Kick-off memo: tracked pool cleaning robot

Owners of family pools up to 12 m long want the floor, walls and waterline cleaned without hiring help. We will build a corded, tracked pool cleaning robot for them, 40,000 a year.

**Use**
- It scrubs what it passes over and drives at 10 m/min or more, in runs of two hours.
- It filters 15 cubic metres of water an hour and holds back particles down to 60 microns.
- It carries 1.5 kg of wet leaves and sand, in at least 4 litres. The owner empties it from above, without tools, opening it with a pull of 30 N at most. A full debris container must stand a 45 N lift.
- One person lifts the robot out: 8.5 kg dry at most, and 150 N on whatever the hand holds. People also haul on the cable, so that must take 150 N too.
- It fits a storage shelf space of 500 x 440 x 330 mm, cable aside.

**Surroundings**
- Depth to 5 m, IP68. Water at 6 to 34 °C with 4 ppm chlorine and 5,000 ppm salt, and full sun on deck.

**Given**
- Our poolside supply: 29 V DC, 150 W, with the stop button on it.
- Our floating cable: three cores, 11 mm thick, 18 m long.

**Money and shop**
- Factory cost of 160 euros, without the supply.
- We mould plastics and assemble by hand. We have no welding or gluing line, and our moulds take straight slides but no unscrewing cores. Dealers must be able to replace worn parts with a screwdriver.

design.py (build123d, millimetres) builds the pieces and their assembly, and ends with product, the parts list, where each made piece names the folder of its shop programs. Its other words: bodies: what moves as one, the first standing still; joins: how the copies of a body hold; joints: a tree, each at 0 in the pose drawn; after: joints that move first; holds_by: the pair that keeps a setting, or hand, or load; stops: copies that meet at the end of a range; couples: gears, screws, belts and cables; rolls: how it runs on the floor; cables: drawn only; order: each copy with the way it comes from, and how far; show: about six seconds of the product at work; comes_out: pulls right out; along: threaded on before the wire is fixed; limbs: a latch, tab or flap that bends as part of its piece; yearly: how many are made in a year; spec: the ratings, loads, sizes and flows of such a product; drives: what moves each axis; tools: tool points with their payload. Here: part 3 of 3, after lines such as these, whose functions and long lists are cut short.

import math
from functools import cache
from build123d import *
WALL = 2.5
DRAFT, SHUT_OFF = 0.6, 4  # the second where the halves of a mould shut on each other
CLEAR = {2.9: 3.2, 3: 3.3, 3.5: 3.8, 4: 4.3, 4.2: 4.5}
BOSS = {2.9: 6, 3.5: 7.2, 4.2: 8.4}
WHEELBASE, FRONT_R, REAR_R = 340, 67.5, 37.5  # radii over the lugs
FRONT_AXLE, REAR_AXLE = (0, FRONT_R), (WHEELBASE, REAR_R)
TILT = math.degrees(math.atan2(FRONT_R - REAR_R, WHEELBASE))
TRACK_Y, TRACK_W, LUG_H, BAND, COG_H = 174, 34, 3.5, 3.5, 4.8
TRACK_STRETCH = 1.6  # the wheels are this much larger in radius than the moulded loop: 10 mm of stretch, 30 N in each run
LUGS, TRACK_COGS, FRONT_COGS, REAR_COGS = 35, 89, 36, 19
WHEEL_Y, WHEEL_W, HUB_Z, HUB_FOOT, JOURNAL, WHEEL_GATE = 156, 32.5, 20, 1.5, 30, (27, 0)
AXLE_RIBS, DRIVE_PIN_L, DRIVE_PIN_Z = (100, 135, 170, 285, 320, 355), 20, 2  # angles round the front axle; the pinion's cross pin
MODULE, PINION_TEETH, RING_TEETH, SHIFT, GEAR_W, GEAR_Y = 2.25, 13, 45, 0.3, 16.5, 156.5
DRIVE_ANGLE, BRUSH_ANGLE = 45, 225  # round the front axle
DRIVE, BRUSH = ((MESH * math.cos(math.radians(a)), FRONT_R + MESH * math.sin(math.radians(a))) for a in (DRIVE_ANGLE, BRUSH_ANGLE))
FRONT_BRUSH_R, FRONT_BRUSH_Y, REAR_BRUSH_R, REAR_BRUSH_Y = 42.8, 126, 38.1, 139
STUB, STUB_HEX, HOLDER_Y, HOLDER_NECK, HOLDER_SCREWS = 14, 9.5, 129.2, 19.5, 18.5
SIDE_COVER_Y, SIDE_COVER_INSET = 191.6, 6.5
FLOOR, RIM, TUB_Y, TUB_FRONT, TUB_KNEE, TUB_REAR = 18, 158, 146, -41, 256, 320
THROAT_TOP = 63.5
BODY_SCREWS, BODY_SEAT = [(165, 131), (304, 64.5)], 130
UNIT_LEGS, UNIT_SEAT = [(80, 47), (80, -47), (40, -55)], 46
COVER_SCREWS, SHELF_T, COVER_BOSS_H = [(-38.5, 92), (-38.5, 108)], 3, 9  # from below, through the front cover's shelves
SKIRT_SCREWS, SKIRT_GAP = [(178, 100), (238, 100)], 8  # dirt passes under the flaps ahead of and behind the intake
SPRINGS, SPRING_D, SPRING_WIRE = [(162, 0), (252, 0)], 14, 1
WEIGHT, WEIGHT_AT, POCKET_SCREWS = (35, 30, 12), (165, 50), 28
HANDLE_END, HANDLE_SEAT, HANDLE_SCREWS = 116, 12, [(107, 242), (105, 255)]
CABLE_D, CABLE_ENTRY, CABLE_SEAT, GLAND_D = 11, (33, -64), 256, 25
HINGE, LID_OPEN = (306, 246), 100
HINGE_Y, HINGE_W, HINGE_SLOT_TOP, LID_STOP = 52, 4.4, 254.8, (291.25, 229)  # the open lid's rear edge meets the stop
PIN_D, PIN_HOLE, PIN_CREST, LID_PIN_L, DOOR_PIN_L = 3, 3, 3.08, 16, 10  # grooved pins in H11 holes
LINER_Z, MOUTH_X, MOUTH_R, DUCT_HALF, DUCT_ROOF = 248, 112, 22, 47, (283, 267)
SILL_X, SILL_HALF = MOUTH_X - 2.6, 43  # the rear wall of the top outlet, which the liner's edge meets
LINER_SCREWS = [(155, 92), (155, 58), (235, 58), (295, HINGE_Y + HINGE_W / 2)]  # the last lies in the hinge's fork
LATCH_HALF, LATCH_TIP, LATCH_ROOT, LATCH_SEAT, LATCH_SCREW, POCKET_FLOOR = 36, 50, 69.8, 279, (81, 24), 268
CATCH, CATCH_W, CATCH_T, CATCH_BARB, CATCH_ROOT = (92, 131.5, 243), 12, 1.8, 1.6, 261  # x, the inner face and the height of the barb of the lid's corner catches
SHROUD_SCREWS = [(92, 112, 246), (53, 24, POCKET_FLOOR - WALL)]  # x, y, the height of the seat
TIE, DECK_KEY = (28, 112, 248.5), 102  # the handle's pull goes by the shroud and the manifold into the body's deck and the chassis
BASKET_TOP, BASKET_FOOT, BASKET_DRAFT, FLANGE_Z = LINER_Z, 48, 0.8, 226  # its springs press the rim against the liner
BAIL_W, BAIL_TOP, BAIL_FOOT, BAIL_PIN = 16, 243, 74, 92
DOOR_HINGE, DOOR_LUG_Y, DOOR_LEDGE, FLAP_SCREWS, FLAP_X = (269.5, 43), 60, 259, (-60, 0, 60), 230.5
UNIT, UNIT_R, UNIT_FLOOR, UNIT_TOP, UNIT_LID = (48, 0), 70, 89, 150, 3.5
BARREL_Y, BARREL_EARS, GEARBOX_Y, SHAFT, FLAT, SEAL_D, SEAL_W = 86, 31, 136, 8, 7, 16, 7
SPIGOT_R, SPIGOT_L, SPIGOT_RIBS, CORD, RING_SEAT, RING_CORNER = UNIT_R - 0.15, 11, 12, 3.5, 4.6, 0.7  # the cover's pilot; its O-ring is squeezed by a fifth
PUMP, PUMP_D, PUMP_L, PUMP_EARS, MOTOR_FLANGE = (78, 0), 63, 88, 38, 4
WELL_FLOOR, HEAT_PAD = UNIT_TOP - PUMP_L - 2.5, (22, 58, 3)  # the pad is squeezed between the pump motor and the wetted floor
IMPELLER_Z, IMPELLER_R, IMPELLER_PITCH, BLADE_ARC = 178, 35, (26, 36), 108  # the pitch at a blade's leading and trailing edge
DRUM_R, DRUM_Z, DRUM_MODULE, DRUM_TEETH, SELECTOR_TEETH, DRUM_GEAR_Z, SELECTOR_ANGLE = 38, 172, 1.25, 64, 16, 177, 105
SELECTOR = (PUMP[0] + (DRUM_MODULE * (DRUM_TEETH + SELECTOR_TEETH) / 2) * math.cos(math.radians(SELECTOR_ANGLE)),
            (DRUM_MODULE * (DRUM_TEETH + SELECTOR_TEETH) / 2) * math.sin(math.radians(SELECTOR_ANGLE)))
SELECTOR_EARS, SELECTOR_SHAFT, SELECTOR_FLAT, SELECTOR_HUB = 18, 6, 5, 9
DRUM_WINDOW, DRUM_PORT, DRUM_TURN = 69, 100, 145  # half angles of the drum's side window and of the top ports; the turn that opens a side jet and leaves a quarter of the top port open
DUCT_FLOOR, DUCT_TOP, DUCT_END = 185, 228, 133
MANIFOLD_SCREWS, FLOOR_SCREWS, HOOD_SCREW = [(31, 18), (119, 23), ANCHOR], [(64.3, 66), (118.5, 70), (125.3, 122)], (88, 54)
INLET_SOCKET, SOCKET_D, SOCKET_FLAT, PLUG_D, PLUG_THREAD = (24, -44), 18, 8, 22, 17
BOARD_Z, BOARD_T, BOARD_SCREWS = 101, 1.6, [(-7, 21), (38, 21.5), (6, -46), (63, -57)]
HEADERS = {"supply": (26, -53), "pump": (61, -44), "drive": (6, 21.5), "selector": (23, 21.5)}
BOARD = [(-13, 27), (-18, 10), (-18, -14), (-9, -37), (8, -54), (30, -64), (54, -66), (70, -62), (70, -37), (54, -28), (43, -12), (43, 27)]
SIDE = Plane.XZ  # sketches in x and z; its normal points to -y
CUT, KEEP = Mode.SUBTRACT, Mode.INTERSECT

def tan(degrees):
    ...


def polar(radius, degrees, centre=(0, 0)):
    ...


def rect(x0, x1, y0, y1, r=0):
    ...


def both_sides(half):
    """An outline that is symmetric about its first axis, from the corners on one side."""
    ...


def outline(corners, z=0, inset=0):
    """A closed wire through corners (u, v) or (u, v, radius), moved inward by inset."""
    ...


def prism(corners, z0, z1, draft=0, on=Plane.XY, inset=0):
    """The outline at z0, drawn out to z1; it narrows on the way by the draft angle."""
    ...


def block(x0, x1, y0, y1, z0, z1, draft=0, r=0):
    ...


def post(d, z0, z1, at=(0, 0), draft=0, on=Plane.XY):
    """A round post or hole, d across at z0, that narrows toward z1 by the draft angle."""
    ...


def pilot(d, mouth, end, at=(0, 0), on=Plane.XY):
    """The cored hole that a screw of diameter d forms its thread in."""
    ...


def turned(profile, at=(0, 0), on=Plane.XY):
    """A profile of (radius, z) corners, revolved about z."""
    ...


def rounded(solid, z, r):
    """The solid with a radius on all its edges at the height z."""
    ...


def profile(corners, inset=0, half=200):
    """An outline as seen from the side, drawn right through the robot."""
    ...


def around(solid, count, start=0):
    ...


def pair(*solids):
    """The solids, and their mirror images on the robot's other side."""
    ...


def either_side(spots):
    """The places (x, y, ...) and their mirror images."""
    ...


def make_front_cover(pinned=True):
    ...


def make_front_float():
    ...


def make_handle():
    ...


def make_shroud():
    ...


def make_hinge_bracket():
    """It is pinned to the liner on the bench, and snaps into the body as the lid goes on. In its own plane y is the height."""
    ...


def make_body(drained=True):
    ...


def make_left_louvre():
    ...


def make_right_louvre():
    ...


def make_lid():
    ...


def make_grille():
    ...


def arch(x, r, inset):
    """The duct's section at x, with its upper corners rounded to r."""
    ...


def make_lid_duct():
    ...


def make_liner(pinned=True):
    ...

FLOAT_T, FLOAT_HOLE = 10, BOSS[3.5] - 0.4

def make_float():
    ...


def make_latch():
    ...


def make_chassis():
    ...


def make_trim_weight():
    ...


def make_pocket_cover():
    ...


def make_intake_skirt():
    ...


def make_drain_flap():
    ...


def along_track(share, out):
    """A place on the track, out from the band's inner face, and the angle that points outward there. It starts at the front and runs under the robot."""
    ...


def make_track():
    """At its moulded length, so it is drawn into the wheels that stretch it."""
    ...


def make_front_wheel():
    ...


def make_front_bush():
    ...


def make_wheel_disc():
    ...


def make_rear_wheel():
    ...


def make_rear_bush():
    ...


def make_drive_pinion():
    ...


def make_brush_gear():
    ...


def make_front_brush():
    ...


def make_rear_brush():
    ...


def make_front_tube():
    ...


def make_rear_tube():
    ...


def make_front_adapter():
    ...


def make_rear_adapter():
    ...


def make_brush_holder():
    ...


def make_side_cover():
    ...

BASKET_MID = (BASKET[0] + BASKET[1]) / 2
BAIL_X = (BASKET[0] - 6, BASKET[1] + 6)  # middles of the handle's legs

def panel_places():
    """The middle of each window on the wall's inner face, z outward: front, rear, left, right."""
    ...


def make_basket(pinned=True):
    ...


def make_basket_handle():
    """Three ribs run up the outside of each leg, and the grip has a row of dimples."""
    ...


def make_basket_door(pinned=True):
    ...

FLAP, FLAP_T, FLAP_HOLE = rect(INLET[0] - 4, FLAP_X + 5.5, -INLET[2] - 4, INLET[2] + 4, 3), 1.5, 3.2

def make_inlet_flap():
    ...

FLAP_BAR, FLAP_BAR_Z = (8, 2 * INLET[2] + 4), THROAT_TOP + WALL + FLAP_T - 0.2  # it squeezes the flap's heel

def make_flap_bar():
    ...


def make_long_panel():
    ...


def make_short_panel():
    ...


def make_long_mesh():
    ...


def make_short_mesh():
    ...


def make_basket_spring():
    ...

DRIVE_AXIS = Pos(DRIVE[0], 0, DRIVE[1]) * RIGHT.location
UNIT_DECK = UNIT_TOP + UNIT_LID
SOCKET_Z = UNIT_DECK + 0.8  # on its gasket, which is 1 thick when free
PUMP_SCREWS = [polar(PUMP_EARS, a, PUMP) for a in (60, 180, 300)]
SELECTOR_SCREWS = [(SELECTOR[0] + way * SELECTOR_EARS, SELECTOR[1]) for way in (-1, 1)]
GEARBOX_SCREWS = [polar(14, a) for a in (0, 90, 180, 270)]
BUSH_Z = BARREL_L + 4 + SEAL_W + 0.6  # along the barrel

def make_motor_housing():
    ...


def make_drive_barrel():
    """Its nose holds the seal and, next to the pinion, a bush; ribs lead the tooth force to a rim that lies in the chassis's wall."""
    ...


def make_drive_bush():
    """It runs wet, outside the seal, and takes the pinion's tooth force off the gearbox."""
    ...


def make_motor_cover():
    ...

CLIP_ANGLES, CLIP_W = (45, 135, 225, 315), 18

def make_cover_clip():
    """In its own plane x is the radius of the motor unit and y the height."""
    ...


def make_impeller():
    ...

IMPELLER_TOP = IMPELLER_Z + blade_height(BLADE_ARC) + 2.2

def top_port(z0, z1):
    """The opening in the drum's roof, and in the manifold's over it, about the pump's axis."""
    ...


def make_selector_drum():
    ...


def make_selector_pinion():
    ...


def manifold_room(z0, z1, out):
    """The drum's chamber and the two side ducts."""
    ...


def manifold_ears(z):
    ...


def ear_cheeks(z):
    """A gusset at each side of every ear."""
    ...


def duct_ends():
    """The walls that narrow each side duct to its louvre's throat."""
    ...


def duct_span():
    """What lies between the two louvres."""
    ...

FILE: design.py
def make_manifold():
    floor = DUCT_FLOOR + WALL
    with BuildPart() as manifold:
        add(manifold_room(floor, DUCT_TOP, 2.3))
        add(duct_span(), mode=KEEP)
        add([*manifold_ears(floor), *ear_cheeks(floor), *[post(BOSS[3.5], floor, floor + 14, at, DRAFT) for at in either_side(FLOOR_SCREWS)]])
        add(prism(rect(SILL_X, MOUTH_X - 0.2, -SILL_HALF, SILL_HALF), LINER_Z + WALL, floor, -0.55))  # sill of the top outlet
        add([post(BOSS[3.5], seat, DUCT_TOP - 1, (x, y), -DRAFT) for x, y, seat in either_side(SHROUD_SCREWS)])
        x, y, seat = SHROUD_SCREWS[0]
        gusset = profile([(x - 23, DUCT_TOP - 1), (x + 23, DUCT_TOP - 1), (x + 2, seat - 1), (x - 2, seat - 1)]) & block(0, 200, y - 1.1, y + 1.1, DUCT_TOP - 1, seat, DRAFT)
        add(pair(gusset, block(DECK_KEY - 2.5, DECK_KEY + 2.5, DUCT_END - 9, DUCT_END + 4.5, DUCT_TOP - 1, DUCT_TOP + 5, DRAFT)))  # the key lies in a notch of the body's deck
        add(rounded(manifold_room(floor, DUCT_TOP - WALL, 0).cut(*duct_ends()), DUCT_TOP - WALL, WALL / 2), mode=CUT)
        add([pilot(3.5, floor, floor + 12, at) for at in either_side(FLOOR_SCREWS)], mode=CUT)
        add([post(BOSS[3.5], DUCT_TOP - 11, DUCT_TOP - 1, at, -DRAFT) for at in either_side([HOOD_SCREW])])
        guard = [block(-10, 40, y - 0.7, y + 0.7, DUCT_TOP - 4, DUCT_TOP + 1) for y in range(-24, 25, 12)] + [block(SILL_X - 0.4 - PUMP[0], 50, -50, 50, 200, 250)]
        add([*(Pos(*PUMP) * (top_port(DUCT_TOP - 3, DUCT_TOP) - guard)).solids(), post(8.25, DUCT_TOP - 3, DUCT_TOP + 1, PUMP)], mode=CUT)
        add([post(CLEAR[4.2], floor - 1, floor + 3, at) for at in either_side(MANIFOLD_SCREWS)] + [pilot(3.5, DUCT_TOP, DUCT_TOP - 12, at) for at in either_side([HOOD_SCREW])], mode=CUT)
        add([hole for x, y, seat in either_side(SHROUD_SCREWS) for hole in (pilot(3.5, seat, seat - 13, (x, y)), post(3.8, seat - 13, DUCT_TOP - 3, (x, y), -DRAFT))], mode=CUT)
    return manifold.part


def make_manifold_floor():
    with BuildPart() as floor:
        add([post(2 * DRUM_R + 14, DUCT_FLOOR, DUCT_FLOOR + WALL, PUMP), prism(both_sides([(65.5, 30), (66.5, DUCT_END + 0.3), (124.5, DUCT_END + 0.3), (114, 40), (114, 20)]), DUCT_FLOOR, DUCT_FLOOR + WALL)])
        add([*manifold_ears(DUCT_FLOOR), *[post(BOSS[3.5] + 1, DUCT_FLOOR, DUCT_FLOOR + WALL, at) for at in either_side(FLOOR_SCREWS)]])
        slat = block(DRUM_R + 4.3, DRUM_R + 6.6, -1.5, 1.5, DUCT_FLOOR, UNIT_DECK + 3, DRAFT)
        add([Pos(*PUMP) * Rot(0, 0, angle) * slat for angle in range(0, 360, 15) if angle not in (30, SELECTOR_ANGLE, 330)])  # finger guard round the intake
        add([post(2 * DRUM_R + 0.5, 180, 190, PUMP), *[post(CLEAR[d], 180, 190, at) for d, spots in ((4.2, MANIFOLD_SCREWS), (3.5, FLOOR_SCREWS)) for at in either_side(spots)]], mode=CUT)
    return floor.part


HOOD = [(DUCT_TOP, 68, 46), (250, 72, 45.5), (262, 80, 44), (272, 91, 40), (279, 101, 33)]  # z, front x, half width


def hood_body(inset):
    rows = [*HOOD[:-1], (HOOD[-1][0] - inset, *HOOD[-1][1:])]
    return Solid.make_loft([outline(rect(x + inset * (1 + k / 10), MOUTH_X - 1.2 - k * 0.2 + 4 * inset, inset - half, half - inset), z) for k, (z, x, half) in enumerate(rows)], ruled=True)


def behind_collar(out=0):
    """All that lies behind the hood's collar, which leans as the mouth of the lid's duct does."""
    return profile([*((MOUTH_X - 0.35 - out + (z - LINER_Z - WALL) * tan(DRAFT), z) for z in (220, 300)), (200, 300), (200, 220)])


def make_outlet_hood():
    x, y = HOOD_SCREW
    with BuildPart() as hood:
        add(hood_body(0))
        add(block(x - 6, x + 6, -y - 5, y + 5, DUCT_TOP, DUCT_TOP + WALL, r=4))
        mouth = Solid.extrude(Face(arch(MOUTH_X - 4, MOUTH_R + 0.5, 0.3)), (5, 0, 0)) & block(0, 200, 0.15 - DUCT_HALF, DUCT_HALF - 0.15, DUCT_TOP, 300, DRAFT)
        add((mouth & behind_collar(2.3)) - behind_collar())  # the lid's duct shuts against this collar
        add(hood_body(2.2), mode=CUT)
        add([post(CLEAR[3.5], 220, 235, at) for at in either_side([HOOD_SCREW])], mode=CUT)
    return hood.part


def make_control_board():
    with BuildPart() as board:
        with BuildSketch():
            Polygon(*BOARD, align=None)
            with Locations(*BOARD_SCREWS):
                Circle(CLEAR[2.9] / 2, mode=CUT)
        extrude(amount=BOARD_T)
    return board.part


# ---------------------------------------------------------------- bought parts
def screw(d, length, head, high, tip):
    """A pan head with a cross recess; the shank points to -z."""
    with BuildPart() as bolt:
        add(turned([(0, -length), (tip / 2, -length), (d / 2, (d - tip) * (1 if tip < d / 2 else 0.5) - length), (d / 2, 0), (head / 2, 0), (head / 2, high * 0.55), (head * 0.33, high), (0, high)]))
        add(around(block(-head / 4, head / 4, -0.4, 0.4, high, high * 0.4), 1) + around(block(-0.4, 0.4, -head / 4, head / 4, high, high * 0.4), 1), mode=CUT)
    return bolt.part


def tapping_screw(d, length):
    return screw(d, length, round(1.9 * d, 1), round(0.83 * d, 1), d / 5)


def make_machine_screw():
    return screw(3, 8, 5.6, 2.4, 2.3)


def ring(bore, outer, high):
    with BuildPart() as part:
        add(turned(rect(bore / 2, outer / 2, 0, high)))
    return part.part


def pin(length, start=1 / 3, end=2 / 3):
    r, crest, a, b = PIN_D / 2, PIN_CREST / 2, max(start * length, 0.6), end * length
    with BuildPart() as part:
        add(turned([(0, 0), (r - 0.2, 0), (r, 0.4), (r, a), (crest, a + 0.8), (crest, b - 0.8), (r, b), (r, length - 0.4), (r - 0.2, length), (0, length)]))
    return part.part


def o_ring(bore, cord):
    with BuildPart() as part:
        Torus((bore + cord) / 2, cord / 2)
    return part.part


def lip_seal(shaft):
    """Its open side, with the spring, faces the water at +z; its rubber coat is larger than the bore."""
    r, out = shaft / 2, SEAL_D / 2
    with BuildPart() as part:
        add(turned([(r + 1.2, 0), (out - 0.3, 0), (out + 0.12, 0.6), (out + 0.12, SEAL_W), (out - 1, SEAL_W), (out - 1, 2), (r + 2, 2), (r + 2, 6.5), (r + 1.2, 6.5), (r, 5), (r + 1.2, 2)]))
    return part.part


def motor_shaft(d, flat, length, cut):
    """With a flat and an M3 hole at its end."""
    with BuildPart() as shaft:
        add(turned([(0, -7), (d / 2, -7), (d / 2, length - 0.4), (d / 2 - 0.4, length), (1.5, length), (1.5, length - 8), (0, length - 8)]))
        add(block(flat - d / 2, d, -d, d, length - cut, length), mode=CUT)
    return shaft.part


def terminals(z, apart):
    return [block(x - 0.3, x + 0.3, -1.6, 1.6, z + 1, z - 5) for x in (-apart / 2, apart / 2)]


DRIVE_L, DRIVE_SHAFT_L = 96.5, GEAR_Y + GEAR_W - WALL - GEARBOX_Y
PUMP_SHAFT_L, SELECTOR_L, SELECTOR_SHAFT_L = IMPELLER_TOP - WALL - UNIT_TOP, 46, DRUM_GEAR_Z - UNIT_TOP


def make_drive_shaft():
    with BuildPart() as shaft:
        add(motor_shaft(SHAFT, FLAT, DRIVE_SHAFT_L, GEAR_W - WALL))
        add(post(PIN_HOLE, -SHAFT, SHAFT, (0, GEAR_Y - GEARBOX_Y + DRIVE_PIN_Z), on=SIDE), mode=CUT)
    return shaft.part


def make_drive_motor():
    with BuildPart() as motor:
        add(turned([(SHAFT / 2 + 0.1, -7), (SHAFT / 2 + 0.1, 2), (11, 2), (11, 0), (17.6, 0), (18, -0.4), (18, -39.5), (17.6, -39.5), (17.9, -40.5), (17.9, 1 - DRIVE_L), (17, -DRIVE_L), (6, -DRIVE_L), (6, -DRIVE_L - 2), (0, -DRIVE_L - 2), (0, -7)]))
        add(terminals(-DRIVE_L, 24))
        add([post(3, 0, -7, at) for at in GEARBOX_SCREWS], mode=CUT)
    return motor.part


def flanged_motor(d, length, shaft, ears):
    with BuildPart() as motor:
        add(turned([(shaft / 2 + 0.1, -7), (shaft / 2 + 0.1, 1.5), (6.9, 1.5), (6.9, 0), (d / 2, 0), (d / 2, -9), (d / 2 - 0.5, -9), (d / 2 - 0.5, 1.5 - length), (d / 2 - 2, -length), (d / 6, -length), (d / 6, -length - 2), (0, -length - 2), (0, -7)]))
        for radius, angle in ears:
            add(Rot(0, 0, angle) * (block(d / 2 - 3, radius + 4.5, -4.5, 4.5, -MOTOR_FLANGE, 0, r=3) - post(CLEAR[3.5], -5, 1, (radius, 0))))
        add([block(-d / 2 - 4, 1 - d / 2, y - 0.3, y + 0.3, -22, -19) for y in (-3, 3)] if d > 40 else terminals(-length, d / 2))
    return motor.part


def make_pump_motor():
    return flanged_motor(PUMP_D, PUMP_L, SHAFT, [(PUMP_EARS, a) for a in (60, 180, 300)])


def make_selector_motor():
    return flanged_motor(25, SELECTOR_L, SELECTOR_SHAFT, [(SELECTOR_EARS, 0), (SELECTOR_EARS, 180)])


def make_socket():
    r, nose = SOCKET_D / 2, PLUG_THREAD / 2
    with BuildPart() as socket:
        add(turned([(0, -12), (r, -12), (r, 0), (12, 0), (12, 3), (nose, 3), (nose, 14), (nose - 2, 14), (nose - 2, 4), (0, 4)]))
        add([post(2, -11, -17, polar(4, a)) for a in (0, 120, 240)] + [block(nose - 3, nose - 1.5, -1, 1, 3, 13)])
        add(block(SOCKET_FLAT, r + 1, -r, r, -13, 0), mode=CUT)
    return socket.part


def make_plug():
    r, nose = PLUG_D / 2, PLUG_THREAD / 2
    with BuildPart() as plug:
        add(turned([(0, 4), (nose - 2, 4), (nose - 2, 14), (nose, 14), (nose, 5), (r, 5), (r, 26), (9, 28), (7, 40), (0, 40)]))
        add(block(nose - 3.1, nose - 2, -1.1, 1.1, 3, 14), mode=CUT)
    return plug.part


def make_gland():
    """Moulded onto the cable; the plug passes through its hole and through its nut, whose M25 x 1.5 thread leaves 23.4."""
    with BuildPart() as gland:
        add(turned([(CABLE_D / 2 + 0.5, -10), (GLAND_D / 2, -10), (GLAND_D / 2, 0), (14.8, 0), (14.8, 4), (13.3, 5.5), (CABLE_D / 2 + 0.5, 5.5)]))
    return gland.part


def thin_nut(d, across):
    with BuildPart() as nut:
        with BuildSketch():
            RegularPolygon(across / 2, 6, major_radius=False)
            Circle(d / 2, mode=CUT)
        extrude(amount=-4)
    return nut.part


SWIVEL_R, SWIVEL_L, SWIVEL_AT, SUPPLY_PLUG_AT = 14, 110, (260, 214), (50, 214)


def make_swivel():
    r = SWIVEL_R
    with BuildPart() as swivel:
        add(turned([(0, 0), (7, 0), (9, 16), (r, 22), (r, 54), (r - 1, 54), (r - 1, 56), (r, 56), (r, SWIVEL_L - 22), (9, SWIVEL_L - 16), (7, SWIVEL_L), (0, SWIVEL_L)]))
    return swivel.part


# ---------------------------------------------------------------- places
SIDES = (-1, 1)


def facing(at, way):
    """A place whose z points along way."""
    return Plane(at, z_dir=way).location


def outward(way, y, at, turn=0):
    """A place on the robot's left (-1) or right (1), y from the middle, with z pointing away from the robot."""
    return Plane((at[0], way * y, at[1]), x_dir=(1, 0, 0), z_dir=(0, way, 0)).location * Rot(0, 0, turn)


def ring_mesh(angle):
    """How a pinion at this angle round the right front wheel is turned, to mesh with its ring gear."""
    return -angle + (180 + angle) * RING_TEETH / PINION_TEETH


PINION_PLACE = outward(1, GEAR_Y, DRIVE, ring_mesh(DRIVE_ANGLE))
REAR_COG = min((along_track(k / TRACK_COGS, 0)[1] for k in range(TRACK_COGS)), key=lambda angle: abs(angle - 360))
SELECTOR_TURN = SELECTOR_ANGLE + 180 + 180 / SELECTOR_TEETH + SELECTOR_ANGLE * DRUM_TEETH / SELECTOR_TEETH
UP, DOWN, AHEAD, BACK, LEFTWARD, RIGHTWARD = (0, 0, 1), (0, 0, -1), (-1, 0, 0), (1, 0, 0), (0, -1, 0), (0, 1, 0)

if __name__ == "__main__":
    long_screw, screw_13, small_screw, machine_screw = tapping_screw(4.2, 16), tapping_screw(3.5, 13), tapping_screw(2.9, 9.5), make_machine_screw()
    short_screw, seal = tapping_screw(4.2, 13), lip_seal(SHAFT)
    track, front_wheel, rear_wheel, side_cover = make_track(), make_front_wheel(), make_rear_wheel(), make_side_cover()
    long_panel, short_panel, clip = make_long_panel(), make_short_panel(), make_cover_clip()
    panels = [place.location for place in panel_places()]
    pinion_place, brush_turn = PINION_PLACE, ring_mesh(BRUSH_ANGLE)
    nose = DRIVE_AXIS * Pos(0, 0, GEARBOX_Y + 4)
    assembly = Compound(children=[
        Location() * make_chassis(),  # Chassis-1
        Location() * make_body(),  # Body-1
        Location() * make_front_cover(),  # Front cover-1
        Location() * make_front_float(),  # Front float-1
        Location() * make_handle(),  # Handle-1
        Location() * make_shroud(),  # Shroud-1
        Location() * make_left_louvre(),  # Left louvre-1
        Location() * make_right_louvre(),  # Right louvre-1
        Location() * make_lid(),  # Lid-1
        Location() * make_liner(),  # Liner-1
        Location() * make_lid_duct(),  # Lid duct-1
        Location() * make_grille(),  # Grille-1
        Location() * make_latch(),  # Latch-1
        *[Pos(0, 0, LINER_Z + WALL + (k + (way > 0)) * FLOAT_T) * Rot(90 + 90 * way, 0, 0) * make_float() for way in SIDES for k in (0, 1)],  # Float
        *[Pos(0, way * (HINGE_Y + HINGE_W / 2), 0) * SIDE.location * make_hinge_bracket() for way in SIDES],  # Hinge bracket
        *[outward(way, HINGE_Y + (HINGE_W - LID_PIN_L) / 2, HINGE) * pin(LID_PIN_L) for way in SIDES],  # Lid pin
        *[facing((x, y, LINER_Z), DOWN) * screw_13 for x, y in either_side(LINER_SCREWS)],  # Liner screw
        *[facing((x, y, LATCH_SEAT - 2.2), DOWN) * small_screw for x, y in either_side([LATCH_SCREW])],  # Latch screw
        *[Pos(x, y, BODY_SEAT + WALL) * long_screw for x, y in either_side(BODY_SCREWS)],  # Body screw
        *[facing((x, y, RIM - WALL - SHELF_T), DOWN) * short_screw for x, y in either_side(COVER_SCREWS)],  # Cover screw
        *[facing((HANDLE_SEAT + WALL, way * y, z), BACK) * short_screw for y, z in HANDLE_SCREWS for way in SIDES],  # Handle screw
        *[Pos(x, y, seat + WALL) * screw_13 for x, y, seat in either_side(SHROUD_SCREWS)],  # Shroud screw
        Pos(*CABLE_ENTRY, CABLE_SEAT) * make_gland(),  # Gland-1
        Pos(*CABLE_ENTRY, CABLE_SEAT - WALL) * thin_nut(GLAND_D, 28),  # Gland nut-1
        facing((*SWIVEL_AT, SWIVEL_R), AHEAD) * make_swivel(),  # Swivel-1
        facing((*SUPPLY_PLUG_AT, PLUG_D / 2), BACK) * make_plug(),  # Supply plug-1
        *[Pos(0, way * TRACK_Y, 0) * SIDE.location * track for way in SIDES],  # Track
        *[outward(way, WHEEL_Y, FRONT_AXLE, 180) * front_wheel for way in SIDES],  # Front wheel
        *[outward(way, WHEEL_Y, FRONT_AXLE) * make_front_bush() for way in SIDES],  # Front bush
        *[outward(way, WHEEL_Y, FRONT_AXLE) * make_wheel_disc() for way in SIDES],  # Wheel disc
        *[outward(way, WHEEL_Y + HUB_Z + WALL, FRONT_AXLE) * long_screw for way in SIDES],  # Front wheel screw
        *[outward(way, WHEEL_Y, REAR_AXLE, -way * REAR_COG) * rear_wheel for way in SIDES],  # Rear wheel
        *[outward(way, WHEEL_Y, REAR_AXLE) * make_rear_bush() for way in SIDES],  # Rear bush
        *[outward(way, REAR_BRUSH_Y - 11 + WALL, REAR_AXLE) * long_screw for way in SIDES],  # Rear wheel screw
        *[outward(way, REAR_BRUSH_Y, REAR_AXLE, -way * REAR_COG) * make_rear_adapter() for way in SIDES],  # Rear adapter
        outward(1, 0, REAR_AXLE, -REAR_COG) * make_rear_tube(),  # Rear tube-1
        outward(1, 0, REAR_AXLE) * make_rear_brush(),  # Rear brush-1
        outward(1, 0, BRUSH, brush_turn) * make_front_tube(),  # Front tube-1
        outward(1, 0, BRUSH) * make_front_brush(),  # Front brush-1
        *[outward(way, FRONT_BRUSH_Y, BRUSH, way * brush_turn) * make_front_adapter() for way in SIDES],  # Front adapter
        *[outward(way, HOLDER_Y, BRUSH, 90 + 90 * way) * make_brush_holder() for way in SIDES],  # Brush holder
        *[outward(way, TUB_Y, (BRUSH[0] + u * HOLDER_SCREWS, BRUSH[1])) * screw_13 for way in SIDES for u in SIDES],  # Holder screw
        outward(1, GEAR_Y, BRUSH, brush_turn) * make_brush_gear(),  # Brush gear-1
        outward(1, GEAR_Y + GEAR_W, BRUSH) * screw_13,  # Brush gear screw-1
        *[outward(way, SIDE_COVER_Y, FRONT_AXLE, way * TILT) * side_cover for way in SIDES],  # Side cover
        *[outward(way, TUB_Y, WEIGHT_AT) * make_trim_weight() for way in SIDES],  # Trim weight
        *[outward(way, TUB_Y + WEIGHT[2], WEIGHT_AT) * make_pocket_cover() for way in SIDES],  # Pocket cover
        *[outward(way, TUB_Y + WEIGHT[2] + WALL, (WEIGHT_AT[0] + u * POCKET_SCREWS, WEIGHT_AT[1])) * screw_13 for way in SIDES for u in SIDES],  # Pocket screw
        Location() * make_intake_skirt(),  # Intake skirt-1
        *[facing((x, y, FLOOR - WALL), DOWN) * screw_13 for x, y in either_side(SKIRT_SCREWS)],  # Skirt screw
        Location() * make_drain_flap(),  # Drain flap-1
        *[Pos(*at, FLOOR + WALL) * make_basket_spring() for at in SPRINGS],  # Basket spring
        Location() * make_basket(),  # Basket-1
        Location() * make_basket_handle(),  # Basket handle-1
        *[outward(1, -12, (x, BAIL_PIN)) * pin(24) for x in BAIL_X],  # Handle stop
        Location() * make_basket_door(),  # Basket door-1
        *[outward(way, DOOR_LUG_Y - 5, DOOR_HINGE) * pin(DOOR_PIN_L, 0.5, 0.94) for way in SIDES],  # Door pin
        Pos(0, 0, THROAT_TOP + WALL) * make_inlet_flap(),  # Inlet flap-1
        Pos(FLAP_X, 0, FLAP_BAR_Z) * make_flap_bar(),  # Flap bar-1
        *[Pos(FLAP_X, y, FLAP_BAR_Z + WALL) * small_screw for y in FLAP_SCREWS],  # Flap screw
        *[place * long_panel for place in panels[:2]],  # Long panel
        *[place * make_long_mesh() for place in panels[:2]],  # Long mesh
        *[place * short_panel for place in panels[2:]],  # Short panel
        *[place * make_short_mesh() for place in panels[2:]],  # Short mesh
        Location() * make_motor_housing(),  # Motor housing-1
        *[facing((*at, UNIT_SEAT - WALL), DOWN) * long_screw for at in UNIT_LEGS],  # Unit screw
        Location() * make_motor_cover(),  # Motor cover-1
        Pos(*UNIT, UNIT_TOP - RING_SEAT / 2) * o_ring(2 * SPIGOT_R - 0.2 * CORD, CORD),  # Cover O-ring-1
        *[Pos(*UNIT) * Rot(0, 0, angle) * SIDE.location * clip for angle in CLIP_ANGLES],  # Cover clip
        DRIVE_AXIS * Pos(0, 0, BARREL_Y) * make_drive_barrel(),  # Drive barrel-1
        DRIVE_AXIS * Pos(0, 0, BARREL_Y + 0.575) * o_ring(42.5, 1.5),  # Barrel O-ring-1
        *[DRIVE_AXIS * Pos(way * BARREL_EARS, 0, BARREL_Y + 4) * long_screw for way in SIDES],  # Barrel screw
        DRIVE_AXIS * Pos(0, 0, GEARBOX_Y) * make_drive_motor(),  # Drive motor-1
        pinion_place * Pos(0, 0, GEARBOX_Y - GEAR_Y) * make_drive_shaft(),  # Drive shaft-1
        pinion_place * Pos(0, DRIVE_PIN_L / 2, DRIVE_PIN_Z) * SIDE.location * pin(DRIVE_PIN_L),  # Drive pin-1
        *[nose * Pos(*at) * ring(3.1, 6.4, 1.2) for at in GEARBOX_SCREWS],  # Sealing washer
        *[nose * Pos(*at, 1.2) * screw(3, 10, 5.6, 2.4, 2.3) for at in GEARBOX_SCREWS],  # Gearbox screw
        nose * seal,  # Drive seal-1
        DRIVE_AXIS * Pos(0, 0, BARREL_Y + BUSH_Z) * make_drive_bush(),  # Drive bush-1
        pinion_place * make_drive_pinion(),  # Drive pinion-1
        pinion_place * Pos(0, 0, GEAR_W) * machine_screw,  # Pinion screw-1
        Pos(*PUMP, UNIT_TOP) * make_pump_motor(),  # Pump motor-1
        Pos(*PUMP, WELL_FLOOR) * ring(*HEAT_PAD),  # Heat pad-1
        Pos(*PUMP, UNIT_TOP) * motor_shaft(SHAFT, FLAT, PUMP_SHAFT_L, 20),  # Pump shaft-1
        Pos(*PUMP, UNIT_DECK) * seal,  # Pump seal-1
        Pos(*PUMP, IMPELLER_Z) * make_impeller(),  # Impeller-1
        Pos(*PUMP, IMPELLER_TOP) * machine_screw,  # Impeller screw-1
        Pos(*SELECTOR, UNIT_TOP) * make_selector_motor(),  # Selector motor-1
        Pos(*SELECTOR, UNIT_TOP) * Rot(0, 0, SELECTOR_TURN) * motor_shaft(SELECTOR_SHAFT, SELECTOR_FLAT, SELECTOR_SHAFT_L, SELECTOR_HUB + 1),  # Selector shaft-1
        Pos(*SELECTOR, UNIT_DECK) * lip_seal(SELECTOR_SHAFT),  # Selector seal-1
        Pos(*SELECTOR, DRUM_GEAR_Z) * Rot(0, 0, SELECTOR_TURN) * make_selector_pinion(),  # Selector pinion-1
        Pos(*SELECTOR, DRUM_GEAR_Z + WALL) * machine_screw,  # Selector screw-1
        *[facing((*at, UNIT_TOP - MOTOR_FLANGE), DOWN) * screw_13 for at in PUMP_SCREWS + SELECTOR_SCREWS],  # Motor screw

        Pos(0, 0, BOARD_Z) * make_control_board(),  # Control board-1
        *[Pos(*at, BOARD_Z + BOARD_T) * small_screw for at in BOARD_SCREWS],  # Board screw
        Pos(*INLET_SOCKET, SOCKET_Z) * make_socket(),  # Socket-1
        Pos(*INLET_SOCKET, UNIT_DECK - 0.1) * ring(SOCKET_D, 24, 1),  # Socket gasket-1
        Pos(*INLET_SOCKET, UNIT_TOP) * thin_nut(SOCKET_D, 22),  # Socket nut-1
        Pos(*INLET_SOCKET, SOCKET_Z) * make_plug(),  # Plug-1
        Location() * make_manifold(),  # Manifold-1
        Location() * make_manifold_floor(),  # Manifold floor-1
        *[Pos(*at, DUCT_FLOOR + 2 * WALL) * long_screw for at in either_side(MANIFOLD_SCREWS)],  # Manifold screw
        *[facing((*at, DUCT_FLOOR), DOWN) * screw_13 for at in either_side(FLOOR_SCREWS)],  # Floor screw
        Pos(*PUMP) * make_selector_drum(),  # Selector drum-1
        Pos(*PUMP, DUCT_TOP + 0.2) * ring(3.7, 11, 0.8),  # Drum washer-1
        Pos(*PUMP, DUCT_TOP + 1) * screw_13,  # Drum screw-1
        Location() * make_outlet_hood(),  # Outlet hood-1
        *[Pos(*at, DUCT_TOP + WALL) * screw_13 for at in either_side([HOOD_SCREW])],  # Hood screw
    ])


# ---------------------------------------------------------------- the product
def made(name, material, finish, **more):
    return {name: {"folder": name.lower().replace(" ", "_"), "material": material, "finish": finish, **more}}


def bought(what, finish, *names, **more):
    return {name: {"bought": what, "finish": finish, **more} for name in names}


def copies(name, count):
    return [f"{name}-{k}" for k in range(1, count + 1)]


def put(names, way=None, travel=60, **more):
    names = [names] if isinstance(names, str) else names
    return {"put": names, **({"from": way, "travel": travel} if way else {}), **more}


def each_side(name, travel=80, per_side=1):
    """Steps that bring a piece in from the left and from the right."""
    names = copies(name, 2 * per_side)
    return [put(names[:per_side], LEFTWARD, travel), put(names[per_side:], RIGHTWARD, travel)]


def hinge(name, at, axis, on="frame", **more):
    return {"name": name, "type": "hinge", "on": on, "moves": name, "at": at, "axis": axis, **more}


def thread(male, d, pitch, z0, z1, at=(0, 0)):
    return {"male": male, "d": d, "pitch": pitch, "from": [*at, z0], "to": [*at, z1]}


def wire(d, finish, *spots):
    return {"d": d, "finish": finish, "through": [["frame", at, way] for at, way in spots]}


def lead(d, finish, header, along, *spots):
    """A wire from a pin of a header on the board, up out of its plug and on through the spots."""
    x, y = HEADERS[header]
    return wire(d, finish, *(((x + along, y, BOARD_Z + BOARD_T + z), UP) for z in (0, 12)), *spots)


RED_LEAD, BLACK_LEAD, GREY_LEAD, CABLE_BLUE = "red rubber", "black rubber", "grey rubber", "#1e9cf0 rubber"
WHITE, LIME, GREY, DARK, PALE, BLACK = "#f2f3f5 plastic", "#bfdc14 plastic", "#5f666e plastic", "#2e333a plastic", "#d9dadf plastic", "#17181a plastic"
STEEL, POM = "stainless steel", "acetal (POM)"
DRIVE_UNIT = "planetary gear motor 36 mm, 24 V, 51:1, 110 rpm, 1.5 N m, 1 A, long cross-drilled stainless shaft"
PUMP_UNIT = "brushed DC motor 63 mm, 24 V, 75 W, 2800 rpm, 0.25 N m, 4 A, ball bearings, stainless shaft, with a built-in 100 C thermal cut-out"
SELECTOR_UNIT = "gear motor 25 mm, 24 V, 120 rpm, 0.15 N m, 0.2 A, with Hall encoder and stainless shaft"
CONNECTOR = "sealed keyed connector M18, 3 pins, 30 V, 10 A, IP68"
PANELS = [(size, k) for size in ("Long", "Short") for k in (1, 2)]
TRAVEL = math.radians(FRONT_R - LUG_H - BAND + TRACK_STRETCH) * PINION_TEETH / RING_TEETH  # for each degree of the drive
DRIVE_TABS_Y = GEARBOX_Y - DRIVE_L - 3.5
RELEASED = {"left catch": 6, "right catch": 6}
Y_AXIS, ROLLING = (0, 1, 0), (0, -1, 0)

product = {
    "name": "Tracked pool cleaning robot",
    "yearly": 40000,
    "pieces": {
        **made("Chassis", "PP", DARK), **made("Body", "ASA", GREY), **made("Front cover", "ASA", WHITE), **made("Handle", "ASA", LIME), **made("Shroud", "ASA", WHITE),
        **made("Left louvre", "ASA", LIME), **made("Right louvre", "ASA", LIME), **made("Lid", "ASA", WHITE), **made("Liner", "ABS", PALE), **made("Lid duct", "ASA", LIME),
        **made("Grille", "ASA", LIME), **made("Latch", POM, LIME), **made("Hinge bracket", POM, GREY),
        **made("Float", "foam", "white foam"), **made("Front float", "foam", "white foam"),  # closed cells; they leave about 0.4 kg of weight in water
        **made("Track", "TPU", "#b4b6b9 rubber"), **made("Front wheel", "PP-GF30", GREY), **made("Front bush", POM, WHITE), **made("Wheel disc", POM, GREY),
        **made("Rear wheel", "PP-GF30", GREY), **made("Rear bush", POM, WHITE), **made("Rear adapter", "PP-GF30", DARK), **made("Front adapter", "PP-GF30", DARK),
        **made("Rear tube", "PVC", GREY), **made("Front tube", "PVC", GREY),
        **made("Rear brush", "TPE", "#85878a rubber"), **made("Front brush", "TPE", "#85878a rubber"),
        **made("Brush holder", POM, DARK), **made("Brush gear", POM, WHITE), **made("Drive pinion", POM, WHITE), **made("Side cover", "ASA", GREY),
        **made("Trim weight", "stainless steel 316", STEEL), **made("Pocket cover", "PP", DARK), **made("Intake skirt", "TPE", "#2e333a rubber"),
        **made("Drain flap", "rubber EPDM", "black rubber"),
        **made("Basket spring", "stainless steel 304", STEEL),
        **made("Basket", "PP", WHITE), **made("Basket handle", "PP-GF30", PALE), **made("Basket door", "PP", PALE), **made("Inlet flap", "rubber EPDM", "black rubber"), **made("Flap bar", "PP", PALE),
        **made("Long panel", "PP", BLACK), **made("Short panel", "PP", BLACK), **made("Long mesh", "fabric", "#c3c8d0 fabric"), **made("Short mesh", "fabric", "#c3c8d0 fabric"),
        **made("Motor housing", "PP-GF30", DARK), **made("Motor cover", "PP-GF30", DARK), **made("Drive barrel", "PP-GF30", BLACK), **made("Drive bush", POM, WHITE), **made("Cover clip", POM, WHITE),
        **made("Impeller", "PP-GF30", BLACK), **made("Selector drum", POM, BLACK), **made("Selector pinion", POM, WHITE), **made("Manifold", "ABS", DARK),
        **made("Manifold floor", "ABS", DARK), **made("Outlet hood", "ABS", DARK), **made("Control board", "FR4", "green"),
        # All screws are A4 stainless; those with metric threads have a locking patch.
        **bought("TAPPING 4.2x16", STEEL, "Body screw", "Front wheel screw", "Rear wheel screw", "Unit screw", "Barrel screw", "Manifold screw"),
        **bought("TAPPING 4.2x13", STEEL, "Cover screw", "Handle screw"),
        **bought("TAPPING 3.5x13", STEEL, "Liner screw", "Shroud screw", "Holder screw", "Brush gear screw", "Pocket screw", "Skirt screw", "Motor screw", "Drum screw", "Hood screw", "Floor screw"),
        **bought("TAPPING 2.9x9.5", STEEL, "Latch screw", "Board screw", "Flap screw"),
        **bought("ISO7045 M3x8", STEEL, "Pinion screw", "Impeller screw", "Selector screw"), **bought("ISO7045 M3x10", STEEL, "Gearbox screw"),
        **{name: {"bought": f"grooved pin {kind} 3 x {length}, stainless", "finish": STEEL, "material": "stainless steel 316", "grams": round(length * 0.055, 1)}
           for name, kind, length in (("Lid pin", "ISO 8742", LID_PIN_L), ("Door pin", "ISO 8745", DOOR_PIN_L), ("Handle stop", "ISO 8742", 24), ("Drive pin", "ISO 8742", DRIVE_PIN_L))},
        **bought("thermal gap pad 22 x 58 x 3, silicone, 2 W/mK", "grey rubber", "Heat pad", material="silicone", grams=16),
        **bought("ORING 138x3.5", "black rubber", "Cover O-ring", material="rubber NBR"), **bought("ORING 42.5x1.5", "black rubber", "Barrel O-ring", material="rubber NBR"),
        **bought("large washer M3.5, A4", STEEL, "Drum washer", material="stainless steel 316", grams=0.5),
        **bought("bonded sealing washer M3, 3.1 x 6.4 x 1.2, stainless ring with a nitrile lip", STEEL, "Sealing washer", material="stainless steel 316", grams=0.2),
        **bought("flat gasket 18 x 24 x 1, NBR", "black rubber", "Socket gasket", material="rubber NBR", grams=0.2),
        **bought("rotary shaft seal 8 x 16 x 7, NBR, stainless spring", "black rubber", "Drive seal", "Pump seal", material="rubber NBR", grams=2),
        **bought("rotary shaft seal 6 x 16 x 7, NBR, stainless spring", "black rubber", "Selector seal", material="rubber NBR", grams=2),
        **bought(DRIVE_UNIT, "steel", "Drive motor", material="steel and zinc", grams=397, threads=[thread(False, 3, 0.5, 0, -7, at) for at in GEARBOX_SCREWS]),
        **bought(DRIVE_UNIT, STEEL, "Drive shaft", material="stainless steel 316", grams=13, threads=[thread(False, 3, 0.5, DRIVE_SHAFT_L, DRIVE_SHAFT_L - 8)]),
        **bought(PUMP_UNIT, "steel", "Pump motor", material="steel and copper", grams=1100),
        **bought(PUMP_UNIT, STEEL, "Pump shaft", material="stainless steel 316", grams=16, threads=[thread(False, 3, 0.5, PUMP_SHAFT_L, PUMP_SHAFT_L - 8)]),
        **bought(SELECTOR_UNIT, "steel", "Selector motor", material="steel and zinc", grams=90),
        **bought(SELECTOR_UNIT, STEEL, "Selector shaft", material="stainless steel 316", grams=7, threads=[thread(False, 3, 0.5, SELECTOR_SHAFT_L, SELECTOR_SHAFT_L - 8)]),
        **bought(CONNECTOR + ", panel socket", BLACK, "Socket", material="PA6", grams=14, threads=[thread(True, SOCKET_D, 1.5, 0, -12), thread(True, PLUG_THREAD, 1, 5, 14)]),
        **bought(CONNECTOR + ", cable plug", BLACK, "Plug", material="PA6", grams=22, threads=[thread(False, PLUG_THREAD, 1, 5, 14)]),
        **bought("keyed DC power plug, 3 pins, 30 V, 10 A, that locks into the poolside supply", BLACK, "Supply plug", material="PA6", grams=22),
        **bought("strain relief gland M25, moulded onto the cable", BLACK, "Gland", material="PA6", grams=8, threads=[thread(True, GLAND_D, 1.5, 0, -10)]),
        **bought("lock nut M25 x 1.5, stainless", STEEL, "Gland nut", material="stainless steel 316", grams=6, threads=[thread(False, GLAND_D, 1.5, 0, -4)]),
        **bought("lock nut M18 x 1.5, nylon", BLACK, "Socket nut", material="PA6", grams=1, threads=[thread(False, SOCKET_D, 1.5, 0, -4)]),
        **bought("anti-twist cable swivel, 3 slip rings, 30 V, 10 A, IP68", WHITE, "Swivel", material="PA6", grams=70),
    },
    "bodies": {
        "frame": ["Chassis-1"],
        "drive": ["Drive shaft-1", "Drive pin-1", "Drive pinion-1", "Pinion screw-1"],
        "right wheel": ["Front wheel-2"],
        "left wheel": ["Front wheel-1"],
        "front brush": ["Front tube-1", "Front brush-1", *copies("Front adapter", 2), "Brush gear-1", "Brush gear screw-1"],
        "rear axle": ["Rear tube-1", "Rear brush-1", *copies("Rear adapter", 2), *copies("Rear wheel", 2), *copies("Rear wheel screw", 2)],
        "impeller": ["Pump shaft-1", "Impeller-1", "Impeller screw-1"],
        "selector": ["Selector drum-1", "Drum washer-1", "Drum screw-1"],
        "selector pinion": ["Selector shaft-1", "Selector pinion-1", "Selector screw-1"],
        "lid": ["Lid-1", "Liner-1", "Lid duct-1", "Grille-1", "Latch-1", *copies("Float", 4), *copies("Liner screw", 8), *copies("Latch screw", 2)],
        "basket": ["Basket-1", *copies("Door pin", 2), *(c for name in ("Long panel", "Long mesh", "Short panel", "Short mesh") for c in copies(name, 2))],
        "basket handle": ["Basket handle-1", *copies("Handle stop", 2)],
        "basket door": ["Basket door-1", "Inlet flap-1", "Flap bar-1", *copies("Flap screw", 3)],
    },
    "joins": [
        ["Left louvre-1", "Body-1", "snap"], ["Right louvre-1", "Body-1", "snap"], ["Drain flap-1", "Chassis-1", "snap"],
        *([c, "Chassis-1", "snap"] for c in copies("Side cover", 2)), *([c, "Chassis-1", "press"] for c in copies("Basket spring", 2)),
        *(join for k in (1, 2) for join in ([f"Lid pin-{k}", f"Hinge bracket-{k}", "press"], [f"Hinge bracket-{k}", "Body-1", "snap"])),
        *([c, f"{end} tube-1", "press"] for end in ("Front", "Rear") for c in copies(f"{end} adapter", 2)), *([c, "Basket-1", "press"] for c in copies("Door pin", 2)),
        *([c, "Basket handle-1", "press"] for c in copies("Handle stop", 2)), *([c, "Lid-1", "press"] for c in copies("Float", 4)),
        *([c, "Motor cover-1", "snap"] for c in copies("Cover clip", 4)),
        ["Front float-1", "Front cover-1", "press"], ["Cover O-ring-1", "Motor cover-1", "press"], ["Drive pin-1", "Drive shaft-1", "press"],
        ["Drive seal-1", "Drive barrel-1", "press"], ["Drive bush-1", "Drive barrel-1", "press"], ["Pump seal-1", "Motor cover-1", "press"], ["Selector seal-1", "Motor cover-1", "press"],
        ["Front brush-1", "Front tube-1", "press"], ["Rear brush-1", "Rear tube-1", "press"],
        *(join for size, k in PANELS for join in ([f"{size} panel-{k}", f"{size} mesh-{k}", "overmould"], [f"{size} panel-{k}", "Basket-1", "snap"])),
    ],
    "joints": [
        hinge("drive", (DRIVE[0], GEAR_Y, DRIVE[1]), ROLLING),
        hinge("right wheel", (0, TRACK_Y, FRONT_R), ROLLING),
        hinge("left wheel", (0, -TRACK_Y, FRONT_R), ROLLING),
        hinge("front brush", (BRUSH[0], 0, BRUSH[1]), ROLLING),
        hinge("rear axle", (WHEELBASE, 0, REAR_R), ROLLING),
        hinge("impeller", (*PUMP, IMPELLER_Z), UP),
        hinge("selector", (*PUMP, DUCT_TOP), UP, range=[-DRUM_TURN, DRUM_TURN]),
        hinge("selector pinion", (*SELECTOR, DRUM_GEAR_Z), UP),
        hinge("lid", (HINGE[0], 0, HINGE[1]), Y_AXIS, range=[0, LID_OPEN], after=RELEASED, holds_by=["Lid-1", "Shroud-1"]),
        {"name": "basket", "type": "slide", "on": "frame", "moves": "basket", "at": (BASKET_MID, 0, BASKET_FOOT), "axis": UP, "range": [0, 260], "comes_out": True, "holds_by": "hand", "after": {**RELEASED, "lid": LID_OPEN}},
        {"name": "basket handle", "type": "slide", "on": "basket", "moves": "basket handle", "at": (BAIL_X[0], 0, FLANGE_Z), "axis": UP, "range": [0, FLANGE_Z - BAIL_PIN - PIN_D / 2], "holds_by": "hand", "after": {**RELEASED, "lid": LID_OPEN}},
        hinge("basket door", (DOOR_HINGE[0], 0, DOOR_HINGE[1]), ROLLING, "basket", range=[0, 90], after={**RELEASED, "lid": LID_OPEN, "basket": 260, "clasp": 8}, holds_by=["Basket door-1", "Basket-1"]),
    ],
    "stops": [{"joint": "lid", "at": LID_OPEN, "between": ["Lid-1", "Body-1"]}],
    "limbs": [
        *({"name": name, "of": "Lid-1", "box": [[CATCH[0] - CATCH_W, min(ys), CATCH[2] - 9], [CATCH[0] + CATCH_W, max(ys), CATCH_ROOT - 1]],
           "at": (CATCH[0], way * (CATCH[1] + CATCH_T / 2), CATCH_ROOT), "axis": (way, 0, 0), "range": [0, bend]}
          for way, (name, bend) in zip(SIDES, RELEASED.items()) for ys in [(way * (CATCH[1] - 3), way * (CATCH[1] + CATCH_T + 0.4))]),
        {"name": "clasp", "of": "Basket door-1", "box": [[135, -10, BASKET_FOOT + 1], [146, 10, 75]], "at": (141, 0, BASKET_FOOT + 1), "axis": ROLLING, "range": [0, 8]},
        {"name": "inlet flap", "of": "Inlet flap-1", "box": [[180, -90, -1], [FLAP_X - 5, 90, 3]], "at": (FLAP_X - 5, 0, THROAT_TOP + WALL + FLAP_T), "axis": Y_AXIS, "range": [0, 60]},
    ],
    "couples": [
        {"follows": "right wheel", "drive": "drive", "ratio": PINION_TEETH / RING_TEETH, "between": ["Front wheel-2", "Drive pinion-1"]},
        {"follows": "front brush", "drive": "right wheel", "ratio": RING_TEETH / PINION_TEETH, "between": ["Brush gear-1", "Front wheel-2"]},
        {"follows": "rear axle", "drive": "right wheel", "between": ["Rear wheel-2", "Front wheel-2"], "belt": "Track-2"},
        {"follows": "left wheel", "drive": "rear axle", "between": ["Front wheel-1", "Rear wheel-1"], "belt": "Track-1"},
        {"follows": "selector pinion", "drive": "selector", "ratio": -DRUM_TEETH / SELECTOR_TEETH, "between": ["Selector pinion-1", "Selector drum-1"]},
    ],
    "drives": [
        {"joint": "drive", "by": ["Drive motor-1", "Drive shaft-1"], "rated": 1.5, "peak": 2.8, "speed": 600},
        {"joint": "impeller", "by": ["Pump motor-1", "Pump shaft-1"], "rated": 0.25, "peak": 0.6, "speed": 16800},
        {"joint": "selector", "by": ["Selector motor-1", "Selector shaft-1"], "rated": 0.5, "peak": 1.2, "speed": 180},
    ],
    "rolls": {"along": AHEAD, "wheels": []},  # it rolls on its tracks, and no wheel touches the floor
    "tools": [{"on": "Basket-1", "at": (BASKET_MID, 0, 100), "payload_kg": 1.5}],  # wet leaves and sand
    # Rails: 24 V, 6 A (29 V at the poolside supply, less the drop in 18 m of cable), by the floating cable, swivel, plug and socket to header J1 and a 6.3 A fuse;
    #   5 V, 0.5 A from the step-down converter U1; 3.3 V, 0.25 A from U2, for the controller U3 and the gyroscope and tilt sensor U4 on the board.
    # Pump motor, 4 A: switch Q1 with a shunt, which U3 reads through the amplifier U8; two leads of 0.75 mm2 from J2; the cut-out in the motor opens if Q1 or the firmware fails.
    # Drive motor, 1 A: bridge U5, limited to 2 A, two leads of 0.34 mm2 from J3; U3 reads its shunt, reverses at an obstacle and stops on a stall.
    # Selector motor, 0.2 A: bridge U6, two leads from J4; its Hall encoder reaches U3 by four cores from J4.
    # Stop: the button on the poolside supply cuts the 24 V, and the third core carries its commands. No drive needs a brake.
    # The leads to the motor cover have loops, so that it can be lifted off and laid aside; so has the cable, for the shroud.
    "cables": [
        *(lead(2.2, finish, "supply", along, ((10, -47, z), (-1, 0.7, 0)), ((-11, -14, z), RIGHTWARD), ((0, -3, z), BACK), ((11, -14, z), LEFTWARD), ((*polar(4, angle, (INLET_SOCKET[0] - 4, INLET_SOCKET[1] + 10)), z + 2), (0.4, -1, 0.1)),
               ((*polar(4, angle, INLET_SOCKET), SOCKET_Z - 17), UP)) for finish, along, angle, z in ((RED_LEAD, 4, 0, 127), (BLACK_LEAD, 0, 240, 124), (GREY_LEAD, -4, 120, 121))),
        *(lead(2.2, finish, "pump", along, ((46, -32, z - 4), (-1, 0.8, 0.3)), ((20, -14, z), (-1, 0.3, 0)), ((0, -8, z), (-1, 0.3, 0)), ((-12, 6, z), RIGHTWARD), ((2, 18, z), BACK),
               ((PUMP[0] - PUMP_D / 2 - 4, y, UNIT_TOP - 20.5), BACK)) for finish, along, y, z in ((RED_LEAD, 2, 3, 139), (BLACK_LEAD, -2, -3, 135))),
        lead(1.5, BLACK_LEAD, "drive", -1.25, ((9, 29, 121), (0.4, 1, 0)), *(((DRIVE[0] - 12, DRIVE_TABS_Y, z), DOWN) for z in (112, DRIVE[1] + 1.6))),
        lead(1.5, RED_LEAD, "drive", 1.25, ((21, 31, 121), (1, 0.5, 0)), *(((DRIVE[0] + 12, DRIVE_TABS_Y, z), DOWN) for z in (112, DRIVE[1] + 1.6))),
        *(lead(d, finish, "selector", along, ((10, 24, z), (-1, 0.2, 0)), ((-2, 33, z), (0.2, 1, 0)), ((22, 51, z), (1, 0.2, 0)), *end) for d, finish, along, z, end in (
            (1.2, BLACK_LEAD, -5, 126, (((45, 46, 112), (0.3, 0, -1)), ((SELECTOR[0] - 6.5, SELECTOR[1], 100.5), BACK))),
            (1.2, RED_LEAD, -3, 128, (((47, 41, 112), (0.4, -0.3, -1)), ((63, 37, 99), BACK), ((SELECTOR[0] + 6.25, SELECTOR[1] - 1.6, 100), RIGHTWARD))),
            (2.5, GREY_LEAD, 2, 131, (((SELECTOR[0] - 12, SELECTOR[1], 126), BACK),)))),
        wire(CABLE_D, CABLE_BLUE, ((*INLET_SOCKET, SOCKET_Z + 40), UP), ((21, -78, 229), (-0.05, -1, 0)), ((20, -112, 194), DOWN), ((20, -108, 105), DOWN), ((54, -105, 71), BACK), ((88, -104, 105), UP),
             ((76, -101, 136), (-0.6, 0.1, 0.8)), ((48, -88, 180), (-0.3, 0.3, 0.9)), ((*CABLE_ENTRY, CABLE_SEAT - 10), UP), ((*CABLE_ENTRY, CABLE_SEAT + 8), UP), ((52, -88, 302), (0.6, -0.8, 0.1)),
             ((84, -143, 268), (0.3, -0.5, -0.8)), ((106, -168, 208), (0.4, -0.3, -0.9)), ((135, -180, 155), (0.6, -0.1, -0.8)), ((200, -176, 112), (1, 0.1, -0.2)), ((285, -156, 104), (1, 0.3, 0)),
             ((334, -95, 98), (0.2, 1, -0.1)), ((336, 60, 90), (0, 1, 0)), ((328, 180, 88), (-0.2, 1, -0.1)), ((305, 214, 50), (-0.3, 0.1, -1)), ((*SWIVEL_AT, SWIVEL_R), AHEAD)),
        wire(CABLE_D, CABLE_BLUE, ((SWIVEL_AT[0] - SWIVEL_L, SWIVEL_AT[1], SWIVEL_R), AHEAD), ((SUPPLY_PLUG_AT[0] + 40, SUPPLY_PLUG_AT[1], PLUG_D / 2), AHEAD)),
    ],
    "order": [
        {"group": "cover", "steps": [
            put("Motor cover-1"), put(["Pump seal-1", "Selector seal-1"], UP), put("Socket gasket-1", UP), put("Socket-1", UP), put("Socket nut-1", DOWN),
            put(["Pump motor-1", "Pump shaft-1"], DOWN), put(["Selector motor-1", "Selector shaft-1"], DOWN), put(copies("Motor screw", 5), DOWN, 110), put("Cover O-ring-1", DOWN, 110)]},
        {"group": "barrel", "steps": [
            put("Drive barrel-1"), put("Drive seal-1", RIGHTWARD), put(["Drive motor-1", "Drive shaft-1"], LEFTWARD, 100),
            put(copies("Sealing washer", 4), RIGHTWARD), put(copies("Gearbox screw", 4), RIGHTWARD), put("Drive bush-1", RIGHTWARD), put("Drive pin-1", tuple(Plane(PINION_PLACE).y_dir)), put("Barrel O-ring-1", LEFTWARD)]},
        {"group": "manifold", "steps": [
            put("Manifold-1"), put("Manifold floor-1", DOWN), put(copies("Floor screw", 6), DOWN), put("Selector drum-1", DOWN, 70), put("Drum washer-1", UP), put("Drum screw-1", UP)]},
        {"group": "motor unit", "steps": [
            put("Motor housing-1"), put("Control board-1", UP, 70), put(copies("Board screw", len(BOARD_SCREWS)), UP, 70), put("@barrel", RIGHTWARD), put(copies("Barrel screw", 2), RIGHTWARD, 110),
            put("Heat pad-1", UP, 110), put("@cover", UP, 110), *(put(f"Cover clip-{k}", (*polar(1, angle), 0), 30) for k, angle in enumerate(CLIP_ANGLES, 1)),
            put(["Impeller-1", "Selector pinion-1"], UP), put(["Impeller screw-1", "Selector screw-1"], UP)]},
        {"group": "front roller", "steps": [put("Front tube-1"), put("Front brush-1", RIGHTWARD, 260), *each_side("Front adapter"), *each_side("Brush holder")]},
        {"group": "rear roller", "steps": [put("Rear tube-1"), put("Rear brush-1", RIGHTWARD, 290), *each_side("Rear adapter")]},
        {"group": "front", "steps": [put("Front cover-1"), put("Handle-1", AHEAD, 90), put(copies("Handle screw", 4), BACK, 100), put("Front float-1", BACK, 130)]},
        {"group": "shroud", "steps": [put("Shroud-1"), put("Gland-1", UP), put("Gland nut-1", DOWN)]},
        *({"group": f"{size} {k}", "steps": [put(f"{size} mesh-{k}"), put(f"{size} panel-{k}", tuple(place.z_dir), 20)]} for (size, k), place in zip(PANELS, panel_places())),
        {"group": "door", "steps": [put("Basket door-1"), put("Inlet flap-1", UP), put("Flap bar-1", UP), put(copies("Flap screw", 3), UP)]},
        {"group": "basket", "steps": [
            put("Basket-1"), *(put(f"@{size} {k}", path=[tuple(place.z_dir * -12), (0, 0, 200)]) for (size, k), place in zip(PANELS, panel_places())),
            put("Basket handle-1", UP, 190), put(copies("Handle stop", 2), RIGHTWARD, 130), put("@door", DOWN), *each_side("Door pin", 70)]},
        {"group": "liner", "steps": [put("Liner-1"), put(copies("Hinge bracket", 2), DOWN), *each_side("Lid pin")]},
        {"group": "lid", "steps": [
            put("Lid-1"), put("Grille-1", DOWN, 80), put("Lid duct-1", DOWN, 80), put(["Float-2", "Float-4"], DOWN, 80), put(["Float-1", "Float-3"], DOWN, 80), put("@liner", DOWN, 100),
            put(copies("Liner screw", 8), DOWN), put("Latch-1", AHEAD), put(copies("Latch screw", 2), DOWN, 80)]},
        put("Chassis-1"), put(["Drain flap-1", "Intake skirt-1"], DOWN), put(copies("Skirt screw", 4), DOWN), put(copies("Basket spring", 2), UP, 150),
        *each_side("Trim weight"), *each_side("Pocket cover"), *each_side("Pocket screw", per_side=2),
        put("@motor unit", path=[(0, -29, 0), (0, 0, 130)]), put(copies("Unit screw", 3), DOWN), put("@manifold", UP, 80), put(copies("Manifold screw", 6), UP, 90),
        put("Outlet hood-1", UP), put(copies("Hood screw", 2), UP), put("Drive pinion-1", RIGHTWARD), put("Pinion screw-1", RIGHTWARD),
        put("Body-1", UP, 190), put(copies("Body screw", 4), UP, 170), put("Left louvre-1", LEFTWARD, 80), put("Right louvre-1", RIGHTWARD, 80),
        put("@front", AHEAD, 170), put(copies("Cover screw", 4), DOWN, 160),
        put("@front roller", DOWN, 100), *each_side("Holder screw", per_side=2), put("Brush gear-1", RIGHTWARD), put("Brush gear screw-1", RIGHTWARD),
        put("@rear roller", BACK, 100), *each_side("Rear bush"), *each_side("Rear wheel"), *each_side("Rear wheel screw"),
        *each_side("Front bush"), *each_side("Front wheel"), *each_side("Wheel disc"), *each_side("Front wheel screw"), *each_side("Track"), *each_side("Side cover"),
        put("Plug-1", UP, 140), put("@shroud", path=[(0, 0, 4), (14, 0, 6), (3, 0, 30), (0, 0, 60)]), put(copies("Shroud screw", 4), UP),  # the cable's loop lets the shroud wait aside
        put("@basket", UP, 260), put("@lid", UP, 100), put(["Swivel-1", "Supply plug-1"], RIGHTWARD),
    ],
    "show": [
        {"move": {"drive": 720, "roll": 720 * TRAVEL, "impeller": 2520}, "seconds": 1.6, "steady": True},
        {"move": {"drive": 360, "roll": 360 * TRAVEL, "impeller": 3960, "selector": DRUM_TURN}, "seconds": 0.9, "steady": True},
        {"move": {"drive": 0, "roll": 0, "impeller": 5400, "selector": -DRUM_TURN}, "seconds": 1.6, "steady": True},
        {"move": {**RELEASED, "selector": 0}, "seconds": 0.8},
        {"move": {"lid": LID_OPEN}, "seconds": 1},
        {"move": {"basket handle": 130}, "seconds": 0.5},
        {"move": {"basket": 120}, "seconds": 0.9},
    ],
    "spec": {"size": [450, 410, 280], "grams": 7500, "volts": 29, "watts": 150, "ip": 68,
             "loads": [{"on": "Handle-1", "newtons": 150, "way": UP}, {"on": "Gland-1", "newtons": 150, "way": UP}, {"on": "Basket handle-1", "newtons": 45, "way": UP},
                       {"in": "Motor housing-1", "bar": 0.5}],  # 5 m of water, which presses from outside
             "flows": [{"of": "water", "bar": 0.05, "in": (208, 0, 25), "out": (208, 0, 150), "open": {"inlet flap": 60}, "bore": 20},
                       *({"of": "water", "bar": 0.05, "in": (PUMP[0], -22, 168), "out": out, "open": {"selector": turn}, "bore": 8}
                         for out, turn in (((277, 0, 260), 0), ((95, -125, 206), DRUM_TURN), ((95, 125, 206), -DRUM_TURN)))]},
}
